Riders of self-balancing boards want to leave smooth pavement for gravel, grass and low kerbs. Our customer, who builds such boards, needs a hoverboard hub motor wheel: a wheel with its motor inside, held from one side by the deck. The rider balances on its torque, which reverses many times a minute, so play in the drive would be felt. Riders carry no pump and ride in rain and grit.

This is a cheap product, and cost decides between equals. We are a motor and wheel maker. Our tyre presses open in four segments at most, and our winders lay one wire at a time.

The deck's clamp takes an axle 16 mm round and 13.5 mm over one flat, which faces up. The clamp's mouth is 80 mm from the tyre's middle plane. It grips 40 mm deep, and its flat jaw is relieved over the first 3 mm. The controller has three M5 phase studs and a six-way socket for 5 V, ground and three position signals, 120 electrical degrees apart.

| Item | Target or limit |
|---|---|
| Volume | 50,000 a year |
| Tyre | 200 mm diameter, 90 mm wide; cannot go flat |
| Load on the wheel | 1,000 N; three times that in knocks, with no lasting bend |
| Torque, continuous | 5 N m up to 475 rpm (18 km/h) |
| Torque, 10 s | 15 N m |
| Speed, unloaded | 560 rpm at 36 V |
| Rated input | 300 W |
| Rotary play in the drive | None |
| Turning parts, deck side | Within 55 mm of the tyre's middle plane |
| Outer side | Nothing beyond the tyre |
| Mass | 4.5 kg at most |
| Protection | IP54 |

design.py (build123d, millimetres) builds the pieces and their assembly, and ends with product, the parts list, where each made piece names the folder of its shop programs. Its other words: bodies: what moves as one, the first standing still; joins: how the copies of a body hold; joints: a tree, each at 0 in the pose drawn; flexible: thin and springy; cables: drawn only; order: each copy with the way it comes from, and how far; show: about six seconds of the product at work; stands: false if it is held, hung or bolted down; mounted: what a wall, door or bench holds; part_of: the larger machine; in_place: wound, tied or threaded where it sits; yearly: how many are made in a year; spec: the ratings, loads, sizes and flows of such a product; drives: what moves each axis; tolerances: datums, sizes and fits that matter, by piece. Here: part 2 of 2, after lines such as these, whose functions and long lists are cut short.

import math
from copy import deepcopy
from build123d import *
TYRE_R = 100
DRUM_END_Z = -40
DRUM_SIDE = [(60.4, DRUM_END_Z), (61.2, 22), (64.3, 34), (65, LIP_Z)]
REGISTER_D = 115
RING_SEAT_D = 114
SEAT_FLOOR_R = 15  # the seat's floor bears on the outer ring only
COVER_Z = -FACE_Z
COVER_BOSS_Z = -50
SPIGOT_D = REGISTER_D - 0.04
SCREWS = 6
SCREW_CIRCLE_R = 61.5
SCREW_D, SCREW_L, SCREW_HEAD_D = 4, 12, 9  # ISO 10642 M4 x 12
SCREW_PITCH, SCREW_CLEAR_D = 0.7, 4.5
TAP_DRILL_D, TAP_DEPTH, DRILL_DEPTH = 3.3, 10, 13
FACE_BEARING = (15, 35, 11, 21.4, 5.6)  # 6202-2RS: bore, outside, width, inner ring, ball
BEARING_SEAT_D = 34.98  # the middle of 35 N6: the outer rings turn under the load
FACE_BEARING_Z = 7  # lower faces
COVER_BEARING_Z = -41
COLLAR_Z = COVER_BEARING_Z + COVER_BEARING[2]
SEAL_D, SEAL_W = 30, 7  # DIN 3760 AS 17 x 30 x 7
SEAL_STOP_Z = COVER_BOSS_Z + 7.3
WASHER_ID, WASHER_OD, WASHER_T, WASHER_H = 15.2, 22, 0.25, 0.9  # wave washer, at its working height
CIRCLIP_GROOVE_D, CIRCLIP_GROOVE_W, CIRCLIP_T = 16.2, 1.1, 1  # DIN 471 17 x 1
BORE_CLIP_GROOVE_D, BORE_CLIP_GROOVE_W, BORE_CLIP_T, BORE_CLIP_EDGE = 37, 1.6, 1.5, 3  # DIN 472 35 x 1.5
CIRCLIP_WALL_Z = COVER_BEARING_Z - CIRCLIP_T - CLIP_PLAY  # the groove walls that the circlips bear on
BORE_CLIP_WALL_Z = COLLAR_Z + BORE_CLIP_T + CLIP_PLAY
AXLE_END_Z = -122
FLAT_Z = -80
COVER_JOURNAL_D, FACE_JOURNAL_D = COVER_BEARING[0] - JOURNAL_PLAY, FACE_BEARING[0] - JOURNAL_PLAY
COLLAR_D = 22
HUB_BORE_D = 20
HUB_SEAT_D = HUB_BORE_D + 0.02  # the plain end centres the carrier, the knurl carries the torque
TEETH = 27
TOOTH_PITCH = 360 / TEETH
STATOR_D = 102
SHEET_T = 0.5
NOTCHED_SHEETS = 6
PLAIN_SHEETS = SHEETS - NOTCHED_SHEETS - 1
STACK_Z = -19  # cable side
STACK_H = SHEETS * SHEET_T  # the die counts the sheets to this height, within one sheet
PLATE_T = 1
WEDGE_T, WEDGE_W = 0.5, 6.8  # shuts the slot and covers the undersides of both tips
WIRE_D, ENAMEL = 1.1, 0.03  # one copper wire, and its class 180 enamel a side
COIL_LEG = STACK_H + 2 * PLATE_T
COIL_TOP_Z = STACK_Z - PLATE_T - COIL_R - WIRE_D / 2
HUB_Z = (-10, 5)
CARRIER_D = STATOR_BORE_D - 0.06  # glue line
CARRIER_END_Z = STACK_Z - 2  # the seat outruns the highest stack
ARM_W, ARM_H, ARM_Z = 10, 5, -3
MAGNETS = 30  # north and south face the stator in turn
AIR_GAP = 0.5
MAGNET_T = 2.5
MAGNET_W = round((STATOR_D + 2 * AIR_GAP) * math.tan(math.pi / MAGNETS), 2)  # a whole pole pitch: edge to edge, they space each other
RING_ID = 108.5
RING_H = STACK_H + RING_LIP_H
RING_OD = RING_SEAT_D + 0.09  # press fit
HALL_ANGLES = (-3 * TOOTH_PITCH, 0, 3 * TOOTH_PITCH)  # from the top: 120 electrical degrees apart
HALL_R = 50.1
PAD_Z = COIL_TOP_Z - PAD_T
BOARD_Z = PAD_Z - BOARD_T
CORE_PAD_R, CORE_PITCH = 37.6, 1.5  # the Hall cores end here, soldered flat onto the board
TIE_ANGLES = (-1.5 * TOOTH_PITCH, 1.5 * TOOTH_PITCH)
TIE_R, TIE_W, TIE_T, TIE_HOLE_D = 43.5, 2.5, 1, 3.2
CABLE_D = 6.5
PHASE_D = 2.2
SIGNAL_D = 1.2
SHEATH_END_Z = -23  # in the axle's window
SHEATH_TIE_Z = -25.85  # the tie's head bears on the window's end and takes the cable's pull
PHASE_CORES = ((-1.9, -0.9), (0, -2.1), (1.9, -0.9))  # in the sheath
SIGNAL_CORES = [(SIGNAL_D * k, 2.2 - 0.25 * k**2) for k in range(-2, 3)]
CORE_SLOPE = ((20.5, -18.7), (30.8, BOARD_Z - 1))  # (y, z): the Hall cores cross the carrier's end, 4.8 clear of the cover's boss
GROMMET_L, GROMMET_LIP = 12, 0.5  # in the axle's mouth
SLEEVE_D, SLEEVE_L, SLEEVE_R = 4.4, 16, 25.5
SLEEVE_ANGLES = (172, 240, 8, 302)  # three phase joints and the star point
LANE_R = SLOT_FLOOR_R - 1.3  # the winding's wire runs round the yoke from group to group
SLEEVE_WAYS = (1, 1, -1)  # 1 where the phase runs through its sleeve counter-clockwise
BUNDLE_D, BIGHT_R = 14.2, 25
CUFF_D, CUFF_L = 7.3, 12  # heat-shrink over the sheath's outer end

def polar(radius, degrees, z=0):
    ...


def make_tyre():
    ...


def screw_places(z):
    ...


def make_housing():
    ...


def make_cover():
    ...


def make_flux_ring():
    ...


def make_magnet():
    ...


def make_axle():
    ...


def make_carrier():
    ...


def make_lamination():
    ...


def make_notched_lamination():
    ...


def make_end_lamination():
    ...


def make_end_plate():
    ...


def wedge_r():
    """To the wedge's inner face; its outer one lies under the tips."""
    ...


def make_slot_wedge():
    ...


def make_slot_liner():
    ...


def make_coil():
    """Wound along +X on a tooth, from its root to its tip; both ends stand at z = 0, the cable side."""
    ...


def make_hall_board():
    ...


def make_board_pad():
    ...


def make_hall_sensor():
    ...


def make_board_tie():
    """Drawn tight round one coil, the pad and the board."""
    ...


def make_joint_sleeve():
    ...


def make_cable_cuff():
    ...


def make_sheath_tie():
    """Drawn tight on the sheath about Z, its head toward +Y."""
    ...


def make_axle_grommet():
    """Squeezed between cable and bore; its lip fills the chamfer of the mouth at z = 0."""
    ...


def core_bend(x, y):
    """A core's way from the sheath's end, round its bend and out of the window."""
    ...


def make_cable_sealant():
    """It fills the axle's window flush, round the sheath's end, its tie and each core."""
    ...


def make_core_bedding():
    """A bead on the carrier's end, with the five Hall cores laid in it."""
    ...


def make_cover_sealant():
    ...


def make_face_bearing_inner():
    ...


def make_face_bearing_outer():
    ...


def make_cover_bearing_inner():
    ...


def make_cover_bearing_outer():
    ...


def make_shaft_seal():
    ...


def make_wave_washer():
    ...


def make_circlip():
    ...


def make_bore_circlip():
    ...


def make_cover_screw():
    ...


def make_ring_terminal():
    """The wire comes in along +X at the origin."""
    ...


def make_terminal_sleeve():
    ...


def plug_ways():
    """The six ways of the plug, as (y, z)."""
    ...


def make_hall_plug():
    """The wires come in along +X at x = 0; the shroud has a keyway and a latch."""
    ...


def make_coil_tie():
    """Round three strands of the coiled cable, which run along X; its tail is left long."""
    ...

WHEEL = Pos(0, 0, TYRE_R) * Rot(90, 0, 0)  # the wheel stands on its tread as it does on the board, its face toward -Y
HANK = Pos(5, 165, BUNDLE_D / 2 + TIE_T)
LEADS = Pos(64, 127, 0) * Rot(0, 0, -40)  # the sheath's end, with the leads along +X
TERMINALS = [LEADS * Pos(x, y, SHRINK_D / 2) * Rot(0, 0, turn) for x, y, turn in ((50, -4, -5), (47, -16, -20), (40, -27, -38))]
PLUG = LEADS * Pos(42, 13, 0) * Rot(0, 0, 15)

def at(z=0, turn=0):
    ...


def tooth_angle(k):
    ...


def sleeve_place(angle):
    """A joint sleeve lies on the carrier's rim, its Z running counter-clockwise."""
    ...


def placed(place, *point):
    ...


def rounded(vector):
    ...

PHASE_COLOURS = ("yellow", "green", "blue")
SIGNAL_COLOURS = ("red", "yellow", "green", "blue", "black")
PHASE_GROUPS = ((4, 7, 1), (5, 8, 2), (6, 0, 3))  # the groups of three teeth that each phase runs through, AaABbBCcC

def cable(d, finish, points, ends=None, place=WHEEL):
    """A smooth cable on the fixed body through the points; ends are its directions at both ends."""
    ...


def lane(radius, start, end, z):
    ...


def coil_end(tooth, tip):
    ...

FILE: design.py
def winding_links():
    """The winding wire between the coils: tip to tip and root to root in a group, so that the middle coil is reversed."""
    links = []
    for group in range(TEETH // 3):
        k = 3 * group
        links.append([coil_end(k, True), polar(50.6, tooth_angle(k + 1) - 3, STACK_Z - 2.6), coil_end(k + 1, True)])
        links.append([coil_end(k + 1, False), polar(LANE_R + 0.5, tooth_angle(k + 1) + 1.5, STACK_Z - 2.2), coil_end(k + 2, False)])
    star = sleeve_place(SLEEVE_ANGLES[3])
    for phase, groups in enumerate(PHASE_GROUPS):
        z = STACK_Z - 3.4 - 1.2 * phase
        for group in groups:
            gap = tooth_angle(3 * group + 2.5)
            inward = [coil_end(3 * group + 2, True), polar(43, gap, COIL_TOP_Z + 1), polar(35, gap, COIL_TOP_Z + 0.7)]
            if group != groups[-1]:
                links.append(inward + lane(LANE_R, gap + 12, gap + 66, z) + [coil_end(3 * group + 9, False)])
            else:
                links.append(inward + lane(LANE_R, gap + 12, SLEEVE_ANGLES[3] - 36, COIL_TOP_Z - 1.2 * (4 - phase)) + [placed(star, *polar(0.7, 120 * phase, along)) for along in (-2, 1, 4, SLEEVE_L / 2)])
        sleeve, way = sleeve_place(SLEEVE_ANGLES[phase]), SLEEVE_WAYS[phase]
        out = [placed(sleeve, 0, 0, SLEEVE_L / 2 + way * along) for along in (0, 4, 7, 10)]
        around = lane(LANE_R - 1, SLEEVE_ANGLES[phase] + 31, tooth_angle(3 * groups[0]) - 15, STACK_Z - 2.2) if way > 0 else []
        links.append(out + around + [coil_end(3 * groups[0], False)])
    return [cable(WIRE_D, "copper", link) for link in links]


def inner_cores():
    """From the sheath's end, out of the axle's window, to the joint sleeves and the Hall board."""
    cores, z = [], CARRIER_END_Z - SLEEVE_D / 2
    for phase, core in enumerate(PHASE_CORES):
        sleeve, way, angle = sleeve_place(SLEEVE_ANGLES[phase]), SLEEVE_WAYS[phase], SLEEVE_ANGLES[phase]
        rise = [core_bend(*core) @ (k / 4) for k in range(5)]
        outer = [(way * x, y, z) for x, y, z in ((-4.6, 16.6, -17), (-10.4, 19, -19.8), (-17.4, 17.8, -22.6))]
        across = [(-2.6, 17, -13.8), (-8.6, 18.8, -13.8), polar(20.5, 140, -15.5), polar(20.6, 164, -18.5), polar(22.3, 188, z + 1.2), polar(25.7, angle - 31, z)] if phase == 1 else outer
        inside = [placed(sleeve, 0, 0, SLEEVE_L / 2 - way * along) for along in (8, 4, 0)]
        cores.append(cable(PHASE_D, f"{PHASE_COLOURS[phase]} plastic", rise + across + inside, ((0, 0, 1), (inside[2] - inside[1]).normalized())))
    for k, core in enumerate(SIGNAL_CORES):
        x = CORE_PITCH * (k - 2)
        start, end = (Vector(x, *point) for point in CORE_SLOPE)
        rise = [core_bend(*core) @ (step / 5) for step in range(5)]
        slope = [start + (end - start) * share for share in (0.25, 0.5, 0.75)]
        pad = [(x, CORE_PAD_R - short, BOARD_Z - SIGNAL_D / 2) for short in (4, 2, 0)]
        cores.append(cable(SIGNAL_D, f"{SIGNAL_COLOURS[k]} plastic", rise + [(x, 17, start.Z)] + slope + pad, ((0, 0, 1), (0, 1, 0))))
    return cores


def outer_cable():
    """The sheath from inside the axle, through its hank, and the cores from its end to the terminals and the plug."""
    floor, strand = CUFF_D / 2, (BUNDLE_D - CABLE_D) / 2
    low = CABLE_D / 2 - HANK.position.Z + 0.1
    right, left = ([Vector(x, y, low) + polar(BIGHT_R, angle) for angle in range(start, end + 1, 30)] for x, y, start, end in ((59, 15, -90, 120), (-59, 0, 60, 300)))
    top, back, front = (Vector(0, strand * math.sin(math.radians(a)), strand * math.cos(math.radians(a))) for a in (0, 120, 240))
    hank = [
        (-30, 0, 13), (-14, 0, 5.6), top, (14, -0.5, 3), (36, -5, -2), *right, (35, 26.5, low), (22, 13, low + 1), (9, 4.5, -2.3), back, (-9, 4.2, -2.3), (-22, 9, low + 1), (-34, 15, low),
        *left, (-34, -15, low), (-22, -9, low + 1), (-9, -4.2, -2.3), front, (9, -4.2, -2.3), (26, -12, low + 0.8),
    ]
    straight = [placed(WHEEL, 0, 0, z) for z in (SHEATH_END_Z, COVER_BOSS_Z, FLAT_Z, AXLE_END_Z + 4, AXLE_END_Z - 2)]
    droop = [(-3, 137, 99.5), (-15, 152, 94), (-36, 163, 76), (-47, 166, 46)]
    ahead = placed(LEADS, 1, 0, 0) - LEADS.position
    cables = [cable(CABLE_D, "black rubber", straight + droop + [placed(HANK, *p) for p in hank] + [placed(LEADS, x, 0, floor) for x in (-CUFF_L, 0)], ((0, 1, 0), ahead), Pos())]
    for k, terminal in enumerate(TERMINALS):
        way = placed(terminal, 1, 0, 0) - terminal.position
        points = [placed(LEADS, 0, -0.4 - 0.6 * k, floor + 1.6 * (k - 1)), placed(terminal, -12, 0, 0), placed(terminal, -5, 0, 0), placed(terminal, 5, 0, 0)]
        cables.append(cable(PHASE_D, f"{PHASE_COLOURS[k]} plastic", points, (ahead, way), Pos()))
    for k, (y, z) in enumerate(plug_ways()[:5]):
        way = placed(PLUG, 1, 0, 0) - PLUG.position
        points = [placed(LEADS, 0, 1.6, floor + k - 2), placed(PLUG, -6, y, z), placed(PLUG, 0, y, z), placed(PLUG, 7, y, z)]
        cables.append(cable(SIGNAL_D, f"{SIGNAL_COLOURS[k]} plastic", points, (ahead, way), Pos()))
    return cables


def copies(name, count):
    return [f"{name}-{k + 1}" for k in range(count)]


if __name__ == "__main__":
    sheet, notched, plate, liner, coil, magnet = make_lamination(), make_notched_lamination(), make_end_plate(), make_slot_liner(), make_coil(), make_magnet()
    screw, sensor, tie, sleeve = make_cover_screw(), make_hall_sensor(), make_board_tie(), make_joint_sleeve()
    terminal, shrink, wedge = make_ring_terminal(), make_terminal_sleeve(), make_slot_wedge()
    assembly = Compound(children=[
        WHEEL * make_axle(),  # Axle-1
        at(0, 90) * make_carrier(),  # Stator carrier-1
        at(STACK_Z + STACK_H - SHEET_T) * make_end_lamination(),  # End lamination-1
        *[at(STACK_Z + STACK_H - (k + 2) * SHEET_T) * sheet for k in range(PLAIN_SHEETS)],  # Stator lamination
        *[at(STACK_Z + (NOTCHED_SHEETS - k - 1) * SHEET_T) * notched for k in range(NOTCHED_SHEETS)],  # Notched lamination
        *[at(z) * plate for z in (STACK_Z + STACK_H, STACK_Z - PLATE_T)],  # End plate
        *[at(STACK_Z - PLATE_T, 90 + k * TOOTH_PITCH) * liner for k in range(TEETH)],  # Slot liner
        *[at(STACK_Z - PLATE_T, tooth_angle(k)) * coil for k in range(TEETH)],  # Stator coil
        *[at(STACK_Z - PLATE_T, 90 + k * TOOTH_PITCH) * Pos(wedge_r() + WEDGE_T, 0) * Rot(0, -90, 0) * wedge for k in range(TEETH)],  # Slot wedge
        *[WHEEL * sleeve_place(angle) * sleeve for angle in SLEEVE_ANGLES],  # Joint sleeve
        *[at(STACK_Z, angle) * Pos(0, HALL_R) * sensor for angle in HALL_ANGLES],  # Hall sensor
        at(PAD_Z) * make_board_pad(),  # Board pad-1
        at(PAD_Z) * Rot(0, 180, 0) * make_hall_board(),  # Hall board-1
        *[at(0, angle) * Pos(0, TIE_R) * tie for angle in TIE_ANGLES],  # Board tie
        at(SHEATH_TIE_Z) * make_sheath_tie(),  # Sheath tie-1
        WHEEL * make_cable_sealant(),  # Cable sealant-1
        WHEEL * make_core_bedding(),  # Hall core bedding-1
        at(AXLE_END_Z) * make_axle_grommet(),  # Axle grommet-1
        at(FACE_BEARING_Z - WASHER_H) * make_wave_washer(),  # Wave washer-1
        at(FACE_BEARING_Z) * make_face_bearing_inner(),  # Face bearing inner ring-1
        at(FACE_BEARING_Z) * make_face_bearing_outer(),  # Face bearing outer ring-1
        at(COVER_BEARING_Z) * make_cover_bearing_inner(),  # Cover bearing inner ring-1
        at(COVER_BEARING_Z) * make_cover_bearing_outer(),  # Cover bearing outer ring-1
        at(COVER_BEARING_Z - CIRCLIP_T) * make_circlip(),  # Circlip-1
        at(COLLAR_Z) * make_bore_circlip(),  # Bore circlip-1
        at(SEAL_STOP_Z - SEAL_W) * make_shaft_seal(),  # Shaft seal-1
        WHEEL * make_housing(),  # Housing-1
        at(STACK_Z) * make_flux_ring(),  # Flux ring-1
        *[at(STACK_Z, 360 * k / MAGNETS) * Pos(STATOR_D / 2 + AIR_GAP + MAGNET_T / 2, 0) * magnet for k in range(MAGNETS)],  # Rotor magnet
        WHEEL * make_tyre(),  # Tyre-1
        at(DRUM_END_Z) * make_cover_sealant(),  # Cover sealant-1
        WHEEL * make_cover(),  # Cover-1
        *[WHEEL * Pos(place) * Rot(180, 0, 0) * screw for place in screw_places(COVER_Z)],  # Cover screw, thread lock
        *[place * terminal for place in TERMINALS],  # Ring terminal
        *[place * shrink for place in TERMINALS],  # Terminal sleeve
        LEADS * Pos(-CUFF_L, 0, CUFF_D / 2) * Rot(0, 90, 0) * make_cable_cuff(),  # Cable cuff-1
        PLUG * make_hall_plug(),  # Hall plug-1
        HANK * make_coil_tie(),  # Cable tie-1
    ])

LAMINATIONS = ["End lamination-1"] + copies("Stator lamination", PLAIN_SHEETS) + copies("Notched lamination", NOTCHED_SHEETS)
LINERS, COILS, ROTOR_MAGNETS = copies("Slot liner", TEETH), copies("Stator coil", TEETH), copies("Rotor magnet", MAGNETS)
SENSORS, BOARD_TIES, SLEEVES = copies("Hall sensor", len(HALL_ANGLES)), copies("Board tie", len(TIE_ANGLES)), copies("Joint sleeve", len(SLEEVE_ANGLES))
COVER_SCREWS, WEDGES = copies("Cover screw, thread lock", SCREWS), copies("Slot wedge", TEETH)
FACE_RINGS, COVER_RINGS = (["%s bearing %s ring-1" % (side, ring) for ring in ("inner", "outer")] for side in ("Face", "Cover"))
FACE_SIDE, CABLE_SIDE, ABOVE = [0, -1, 0], [0, 1, 0], [0, 0, 1]
TERMINAL_UNIT = "brass ring terminal M5 for 1.5 mm2, 25 A, with heat-shrink sleeve"

product = {
    "name": "Hoverboard hub motor wheel 200 x 90",
    "yearly": 50000,
    "pieces": {
        "Tyre": {"folder": "tyre", "material": "rubber NR", "finish": "#38393b rubber"},
        "Housing": {"folder": "housing", "material": "aluminium A380", "finish": "#2a2a2c paint",
                    "threads": [{"male": False, "d": SCREW_D, "pitch": SCREW_PITCH, "from": rounded(mouth), "to": rounded(mouth + Vector(0, 0, TAP_DEPTH))} for mouth in screw_places(DRUM_END_Z)]},
        "Cover": {"folder": "cover", "material": "aluminium A380", "finish": "aluminium"},
        "Flux ring": {"folder": "flux_ring", "material": "mild steel S235", "finish": "steel"},
        "Axle": {"folder": "axle", "material": "alloy steel 34CrNiMo6", "finish": "blackened steel"},
        "Stator carrier": {"folder": "carrier", "material": "aluminium A380", "finish": "aluminium"},
        "Stator lamination": {"folder": "lamination", "material": "electrical steel M400-50A", "finish": "steel"},
        "Notched lamination": {"folder": "notched_lamination", "material": "electrical steel M400-50A", "finish": "steel"},
        "End lamination": {"folder": "end_lamination", "material": "electrical steel M400-50A", "finish": "steel"},
        "End plate": {"folder": "end_plate", "material": "aramid paper", "finish": "#e8e2c8 plastic"},
        "Slot liner": {"folder": "slot_liner", "material": "aramid paper", "finish": "#e8e2c8 plastic"},
        "Slot wedge": {"folder": "slot_wedge", "material": "aramid paper", "finish": "#e8e2c8 plastic"},
        "Stator coil": {"folder": "coil", "material": "copper", "finish": "copper", "flexible": True},
        "Hall board": {"folder": "hall_board", "material": "FR4", "finish": "green plastic"},
        "Board pad": {"folder": "board_pad", "material": "silicone", "finish": "white rubber"},
        "Rotor magnet": {"bought": f"block magnet NdFeB N35H {STACK_H:g} x {MAGNET_W} x {MAGNET_T}, width ground to +-0.02, nickel plated", "material": "neodymium", "finish": "nickel", "grams": 6.1},
        "Face bearing inner ring": {"bought": "BEARING 6202"},
        "Face bearing outer ring": {"bought": "BEARING 6202"},
        "Cover bearing inner ring": {"bought": "BEARING 6003"},
        "Cover bearing outer ring": {"bought": "BEARING 6003"},
        "Shaft seal": {"bought": "rotary shaft seal 17 x 30 x 7, type AS, nbr", "material": "rubber", "finish": "black rubber", "grams": 7.4},
        "Wave washer": {"bought": "wave spring washer 15 x 22 x 0.25, for 15 mm shaft, 35 N", "material": "spring steel", "finish": "bright steel", "grams": 0.39, "flexible": True},
        "Circlip": {"bought": "shaft circlip DIN 471 17 x 1, groove 16.2 x 1.1", "material": "spring steel", "finish": "blackened spring steel", "grams": 0.83},
        "Bore circlip": {"bought": "bore circlip DIN 472 35 x 1.5, groove 37 x 1.6", "material": "spring steel", "finish": "blackened spring steel", "grams": 3.28},
        "Cover screw, thread lock": {"bought": "ISO10642 M4x12", "finish": "zinc steel"},
        "Hall sensor": {"bought": "Hall latch AH452UA, TO-92S, 5 V, rotor position encoder", "material": "epoxy", "finish": "black plastic", "grams": 0.1},
        "Sheath tie": {"bought": "cable tie 2.5 x 100, heat-stabilised nylon 46, 150 C, 80 N", "material": "pa46", "finish": "blue plastic", "grams": 0.15, "flexible": True},
        "Board tie": {"bought": "cable tie 2.5 x 160, heat-stabilised nylon 46, 150 C, 80 N", "material": "pa46", "finish": "blue plastic", "grams": 0.4, "flexible": True},
        "Joint sleeve": {"bought": "glass braid sleeve 3 x 16 over a crimp splice", "material": "glass fibre", "finish": "white plastic", "grams": 0.5},
        "Axle grommet": {"bought": "push-in rubber cable grommet for an 8.5 mm bore and a 6.5 mm cable, 12 long, EPDM", "material": "rubber", "finish": "black rubber", "grams": 0.4},
        "Cable sealant": {"bought": "two-part silicone potting compound, thixotropic", "material": "silicone", "finish": "white rubber", "grams": 1.6},
        "Hall core bedding": {"bought": "RTV silicone sealant", "material": "silicone", "finish": "white rubber", "grams": 0.2},
        "Cover sealant": {"bought": "RTV silicone sealant", "material": "silicone", "finish": "white rubber", "grams": 0.2},
        "Ring terminal": {"bought": TERMINAL_UNIT, "material": "brass", "finish": "brass", "grams": 0.8},
        "Terminal sleeve": {"bought": TERMINAL_UNIT, "material": "polyolefin", "finish": "black plastic", "grams": 0.1},
        "Cable cuff": {"bought": "heat-shrink sleeve 9.5 to 4.8, cut 12 long", "material": "polyolefin", "finish": "#6fb7d8 plastic", "grams": 0.1, "flexible": True},
        "Hall plug": {"bought": "six-way latching cable plug, 2.8 mm blades, five ways used", "material": "pa66", "finish": "#eeecd8 plastic", "grams": 5},
        "Cable tie": {"bought": "cable tie 2.5 x 100, nylon, 80 N", "material": "pa66", "finish": "natural white nylon", "grams": 0.3, "flexible": True},
    },
    "bodies": {
        "stator": ["Axle-1"],
        "wheel": ["Housing-1", "Flux ring-1", *ROTOR_MAGNETS, "Tyre-1", "Cover-1", "Bore circlip-1", "Cover sealant-1", *COVER_SCREWS, FACE_RINGS[1], COVER_RINGS[1], "Shaft seal-1"],
    },
    "joins": [
        ["Stator carrier-1", "Axle-1", "press"],  # on the knurl; the press jig clocks the carrier's keyway to the axle's flat
        *[[sheet_name, next_name, "press"] for sheet_name, next_name in zip(LAMINATIONS, LAMINATIONS[1:])],  # interlocked in the die
        *[[name, "Stator carrier-1", "glue"] for name in LAMINATIONS],  # the pack is bonded as one, over its whole bore
        ["End plate-1", LAMINATIONS[0], "glue"],
        ["End plate-2", LAMINATIONS[-1], "glue"],
        # Liners, coils and wedges are held by the winding's tension and bonded all over by its varnish
        *[[liner_name, "End plate-1", "glue"] for liner_name in LINERS],
        *[[coil_name, liner_name, "glue"] for coil_name, liner_name in zip(COILS, LINERS)],
        *[[wedge_name, liner_name, "glue"] for wedge_name, liner_name in zip(WEDGES, LINERS)],
        *[[name, "Stator carrier-1", "glue"] for name in SLEEVES],  # bedded in silicone
        *[[name, LAMINATIONS[-NOTCHED_SHEETS - 1], "glue"] for name in SENSORS],
        *[[name, "Hall board-1", "solder"] for name in SENSORS],
        *[[name, "Hall board-1", "tie"] for name in BOARD_TIES],
        ["Hall core bedding-1", "Stator carrier-1", "glue"],
        ["Axle grommet-1", "Axle-1", "press"],
        ["Cable sealant-1", "Axle-1", "glue"],
        ["Circlip-1", "Axle-1", "snap"],  # spread with pliers, it springs into its groove
        ["Bore circlip-1", "Cover-1", "snap"],  # it takes the side load toward the deck
        ["Flux ring-1", "Housing-1", "press"],  # on the knurl, down to the shoulder
        *[[name, "Flux ring-1", "glue"] for name in ROTOR_MAGNETS],
        [FACE_RINGS[1], "Housing-1", "press"],
        [COVER_RINGS[1], "Cover-1", "press"],
        ["Shaft seal-1", "Cover-1", "press"],
        ["Tyre-1", "Housing-1", "press"],  # stretched over the drum, keyed by its ribs, squeezed between lip and cover
        ["Cover sealant-1", "Housing-1", "glue"],
        ["Cover sealant-1", "Cover-1", "glue"],
    ],
    "joints": [{"name": "wheel", "type": "hinge", "on": "stator", "moves": "wheel", "at": [0, 0, TYRE_R], "axis": CABLE_SIDE}],
    # Direct drive with sine currents: 5 N m at 6.6 A rms up to 475 rpm, with the winding at about 115 C,
    # and 15 N m at 21 A rms up to 160 rpm for 10 s, which adds 35 K; the deck's controller limits current and time.
    "drives": [{"joint": "wheel", "by": ["Stator lamination-1", "Flux ring-1"], "rated": 5, "peak": 15, "speed": 475 * 6, "brake": False}],
    # Supply: 36 V from the deck's pack into its bridge, 8.3 A rated (300 W in, 250 W out) and 18 A at peak torque (650 W for 10 s);
    #   from the bridge 6.6 A rms a phase (21 A at peak torque), by the three ring terminals
    #   and the 1.5 mm2 cores (yellow, green, blue) to the joint sleeves, through nine coils each, to the star point in the fourth sleeve.
    # Supply: 5 V, 25 mA from the deck's controller, by the Hall plug and the red and black cores, which are soldered to the Hall board.
    # Signals: the three Hall sensors, by the thin yellow, green and blue cores to the controller's Hall inputs.
    # The deck holds the pack with its fuse and protection, the bridge with its current limit, the foot switches and
    #   the stop circuit; the wheel brakes through its winding.
    "cables": outer_cable() + inner_cores() + winding_links(),
    "order": [
        # The pack leaves the die in one piece: each sheet is pressed onto the one before, in the blanking station.
        {"group": "core", "steps": [{"put": LAMINATIONS[-1:]}, *[{"put": [name], "from": FACE_SIDE, "travel": 2} for name in LAMINATIONS[-2::-1]]]},
        {"group": "stator", "steps": [
            {"put": ["Stator carrier-1"]},
            {"put": ["@core"], "from": CABLE_SIDE, "travel": STACK_H + 4},
            {"put": ["End plate-1"], "from": FACE_SIDE, "travel": 5},
            {"put": ["End plate-2"], "from": CABLE_SIDE, "travel": 5},
            {"put": LINERS, "from": CABLE_SIDE, "travel": COIL_LEG + 2},
            {"put": COILS, "in_place": "wound"},
            {"put": WEDGES, "from": FACE_SIDE, "travel": COIL_LEG + 2},  # then the stator is dipped in varnish, baked and flash tested
        ]},
        {"put": ["Axle-1"]},
        {"put": ["@stator"], "from": FACE_SIDE, "travel": 55},
        # The board is finished and tested on the bench, its sensors soldered in a jig; they then pilot it into the core's notches.
        {"group": "hall unit", "steps": [
            {"put": ["Hall board-1"]},
            {"put": SENSORS, "from": FACE_SIDE, "travel": 12},
        ]},
        {"put": ["Board pad-1"], "from": CABLE_SIDE, "travel": 105},
        {"put": ["@hall unit"], "from": CABLE_SIDE, "travel": 110},
        {"put": BOARD_TIES, "in_place": "tied"},
        # The cable is pushed up the axle and out of its window, tied, and drawn back until the tie seats.
        {"put": ["Sheath tie-1"], "in_place": "tied"},
        # The sleeves slide along their wires, over the crimped splices
        {"put": SLEEVES, "from": CABLE_SIDE, "travel": 105},
        # The five Hall cores are soldered to the board by hand, then bedded on the carrier's end, which keeps pull off the joints
        {"put": ["Cable sealant-1"], "in_place": "poured"},  # into the open window, which looks up; the tie dams the bore
        {"put": ["Hall core bedding-1"], "in_place": "poured"},
        {"put": ["Wave washer-1"], "from": FACE_SIDE, "travel": 20},
        {"group": "rotor", "steps": [
            {"put": ["Housing-1"]},
            {"put": FACE_RINGS, "from": CABLE_SIDE, "travel": 62},
            {"put": ["Flux ring-1"], "from": CABLE_SIDE, "travel": 56},
            # The north poles go in on a spacing comb, and the south poles fill the gaps; all stop on the ring's lip.
            *[{"put": ROTOR_MAGNETS[pole::2], "from": CABLE_SIDE, "travel": 56} for pole in range(2)],
            {"put": ["Tyre-1"], "from": CABLE_SIDE, "travel": 92},  # soaped, over a cone
        ]},
        {"put": ["@rotor"], "from": FACE_SIDE, "travel": 70},  # on a guided press, against the magnets' pull
        {"group": "cover", "steps": [
            {"put": ["Cover-1"]},
            {"put": COVER_RINGS, "from": FACE_SIDE, "travel": 18},
            {"put": ["Bore circlip-1"], "from": FACE_SIDE, "travel": 8},
        ]},
        {"put": ["Cover sealant-1"], "in_place": "poured"},
        {"put": ["@cover"], "from": CABLE_SIDE, "travel": 100},
        {"put": COVER_SCREWS, "from": CABLE_SIDE, "travel": 20},
        {"put": ["Circlip-1"], "from": CABLE_SIDE, "travel": 90},
        {"put": ["Shaft seal-1"], "from": CABLE_SIDE, "travel": 90},
        {"put": ["Axle grommet-1"], "from": CABLE_SIDE, "travel": GROMMET_L + 2},  # along the cable
        # Cuff and sleeves slide along the cable and are shrunk on; terminals and the plug's blades are crimped on
        {"put": ["Cable cuff-1"], "from": ABOVE, "travel": 10},
        *[{"put": [f"Ring terminal-{k + 1}", f"Terminal sleeve-{k + 1}"], "from": ABOVE, "travel": 10} for k in range(len(TERMINALS))],
        {"put": ["Hall plug-1"], "from": ABOVE, "travel": 15},
        {"put": ["Cable tie-1"], "in_place": "tied"},
    ],
    "show": [
        {"move": {"wheel": 180}, "seconds": 1.5},
        {"move": {"wheel": 900}, "seconds": 2.5, "steady": True},
        {"move": {"wheel": 540}, "seconds": 2},
    ],
    # The fits marked js or JS are drawn at the middle of their bands. The placed faces set the wave washer's height and the circlips' play.
    "tolerances": {
        "Axle": {"general": "ISO 2768-mK", "datums": [[0, -COLLAR_D / 2 + 1, COLLAR_Z], [0, -COVER_JOURNAL_D / 2, COVER_BEARING_Z + 5]], "features": [
            {"at": [0, -COVER_JOURNAL_D / 2, COVER_BEARING_Z + 5], "size": "js6", "ra": 0.4},
            {"at": [0, -FACE_JOURNAL_D / 2, FACE_BEARING_Z + 5], "size": "js6", "position": 0.02, "ra": 0.8},
            {"at": [0, -HUB_SEAT_D / 2, HUB_Z[1] - 2], "size": "js6", "position": 0.04},
            {"at": [0, -FACE_JOURNAL_D / 2 - 1, FACE_BEARING_Z - WASHER_H], "place": 0.05},
            {"at": [0, -CIRCLIP_GROOVE_D / 2, CIRCLIP_WALL_Z + CIRCLIP_GROOVE_W / 2], "size": "h11"},  # DIN 471; the groove's width is H13
            {"at": [0, -CIRCLIP_GROOVE_D / 2 - 0.2, CIRCLIP_WALL_Z], "place": 0.04},
        ]},
        "Housing": {"general": "ISO 2768-mK", "datums": [[DRUM_SIDE[0][0] - 0.5, 0, DRUM_END_Z], [REGISTER_D / 2, 0, DRUM_END_Z + 3]], "features": [
            {"at": [REGISTER_D / 2, 0, DRUM_END_Z + 3], "size": "H7"},
            {"at": [RING_SEAT_D / 2, 0, 0], "size": "JS7", "position": 0.03},
            {"at": [BEARING_SEAT_D / 2, 0, FACE_BEARING_Z + 5], "size": "JS6", "position": 0.03, "ra": 0.8},
            {"at": [SEAT_FLOOR_R + 1, 0, FACE_BEARING_Z + FACE_BEARING[2]], "place": 0.04},
        ]},
        "Cover": {"general": "ISO 2768-mK", "datums": [[SCREW_CIRCLE_R, 0, DRUM_END_Z], [SPIGOT_D / 2, 0, DRUM_END_Z + 2]], "features": [
            {"at": [SPIGOT_D / 2, 0, DRUM_END_Z + 2], "size": "js7"},
            {"at": [BEARING_SEAT_D / 2, 0, COVER_BEARING_Z + 5], "size": "JS6", "position": 0.03, "ra": 0.8},
            {"at": [SEAL_D / 2, 0, COVER_BOSS_Z + 3], "size": "H8", "position": 0.1},
            {"at": [SEAT_FLOOR_R + 1, 0, COVER_BEARING_Z], "place": 0.02},
            {"at": [BORE_CLIP_GROOVE_D / 2, 0, BORE_CLIP_WALL_Z - BORE_CLIP_GROOVE_W / 2], "size": "H12"},  # DIN 472; the groove's width is H13
            {"at": [BORE_CLIP_GROOVE_D / 2 - 0.5, 0, BORE_CLIP_WALL_Z], "place": 0.02},
        ]},
        "Flux ring": {"general": "ISO 2768-mK", "datums": [[RING_ID / 2 + 1, 0, RING_H], [RING_OD / 2, 0, STACK_H - 5]], "features": [
            {"at": [RING_OD / 2, 0, STACK_H - 5], "size": "js7"},
            {"at": [RING_ID / 2, 0, STACK_H / 2], "size": "H8", "position": 0.04},
        ]},
        "Stator carrier": {"general": "ISO 2768-mK", "datums": [[0, CARRIER_D / 2 + 0.5, STACK_Z + STACK_H], [0, HUB_BORE_D / 2, ARM_Z]], "features": [
            {"at": [0, HUB_BORE_D / 2, ARM_Z], "size": "JS6"},
            {"at": [0, CARRIER_D / 2, ARM_Z], "size": "js7", "position": 0.04},
        ]},
    },
    "stands": False,
    "mounted": ["Axle-1"],
    "part_of": "hoverboard",
    "spec": {"grams": 4000, "volts": 36, "watts": 300, "ip": 54, "rpm": 560, "use": "vehicle, outdoor",
             "loads": [{"on": "Tyre-1", "newtons": 1000, "way": ABOVE, "at": [0, 0, 0]}, {"joint": "wheel", "newton_metres": 15}]},
}
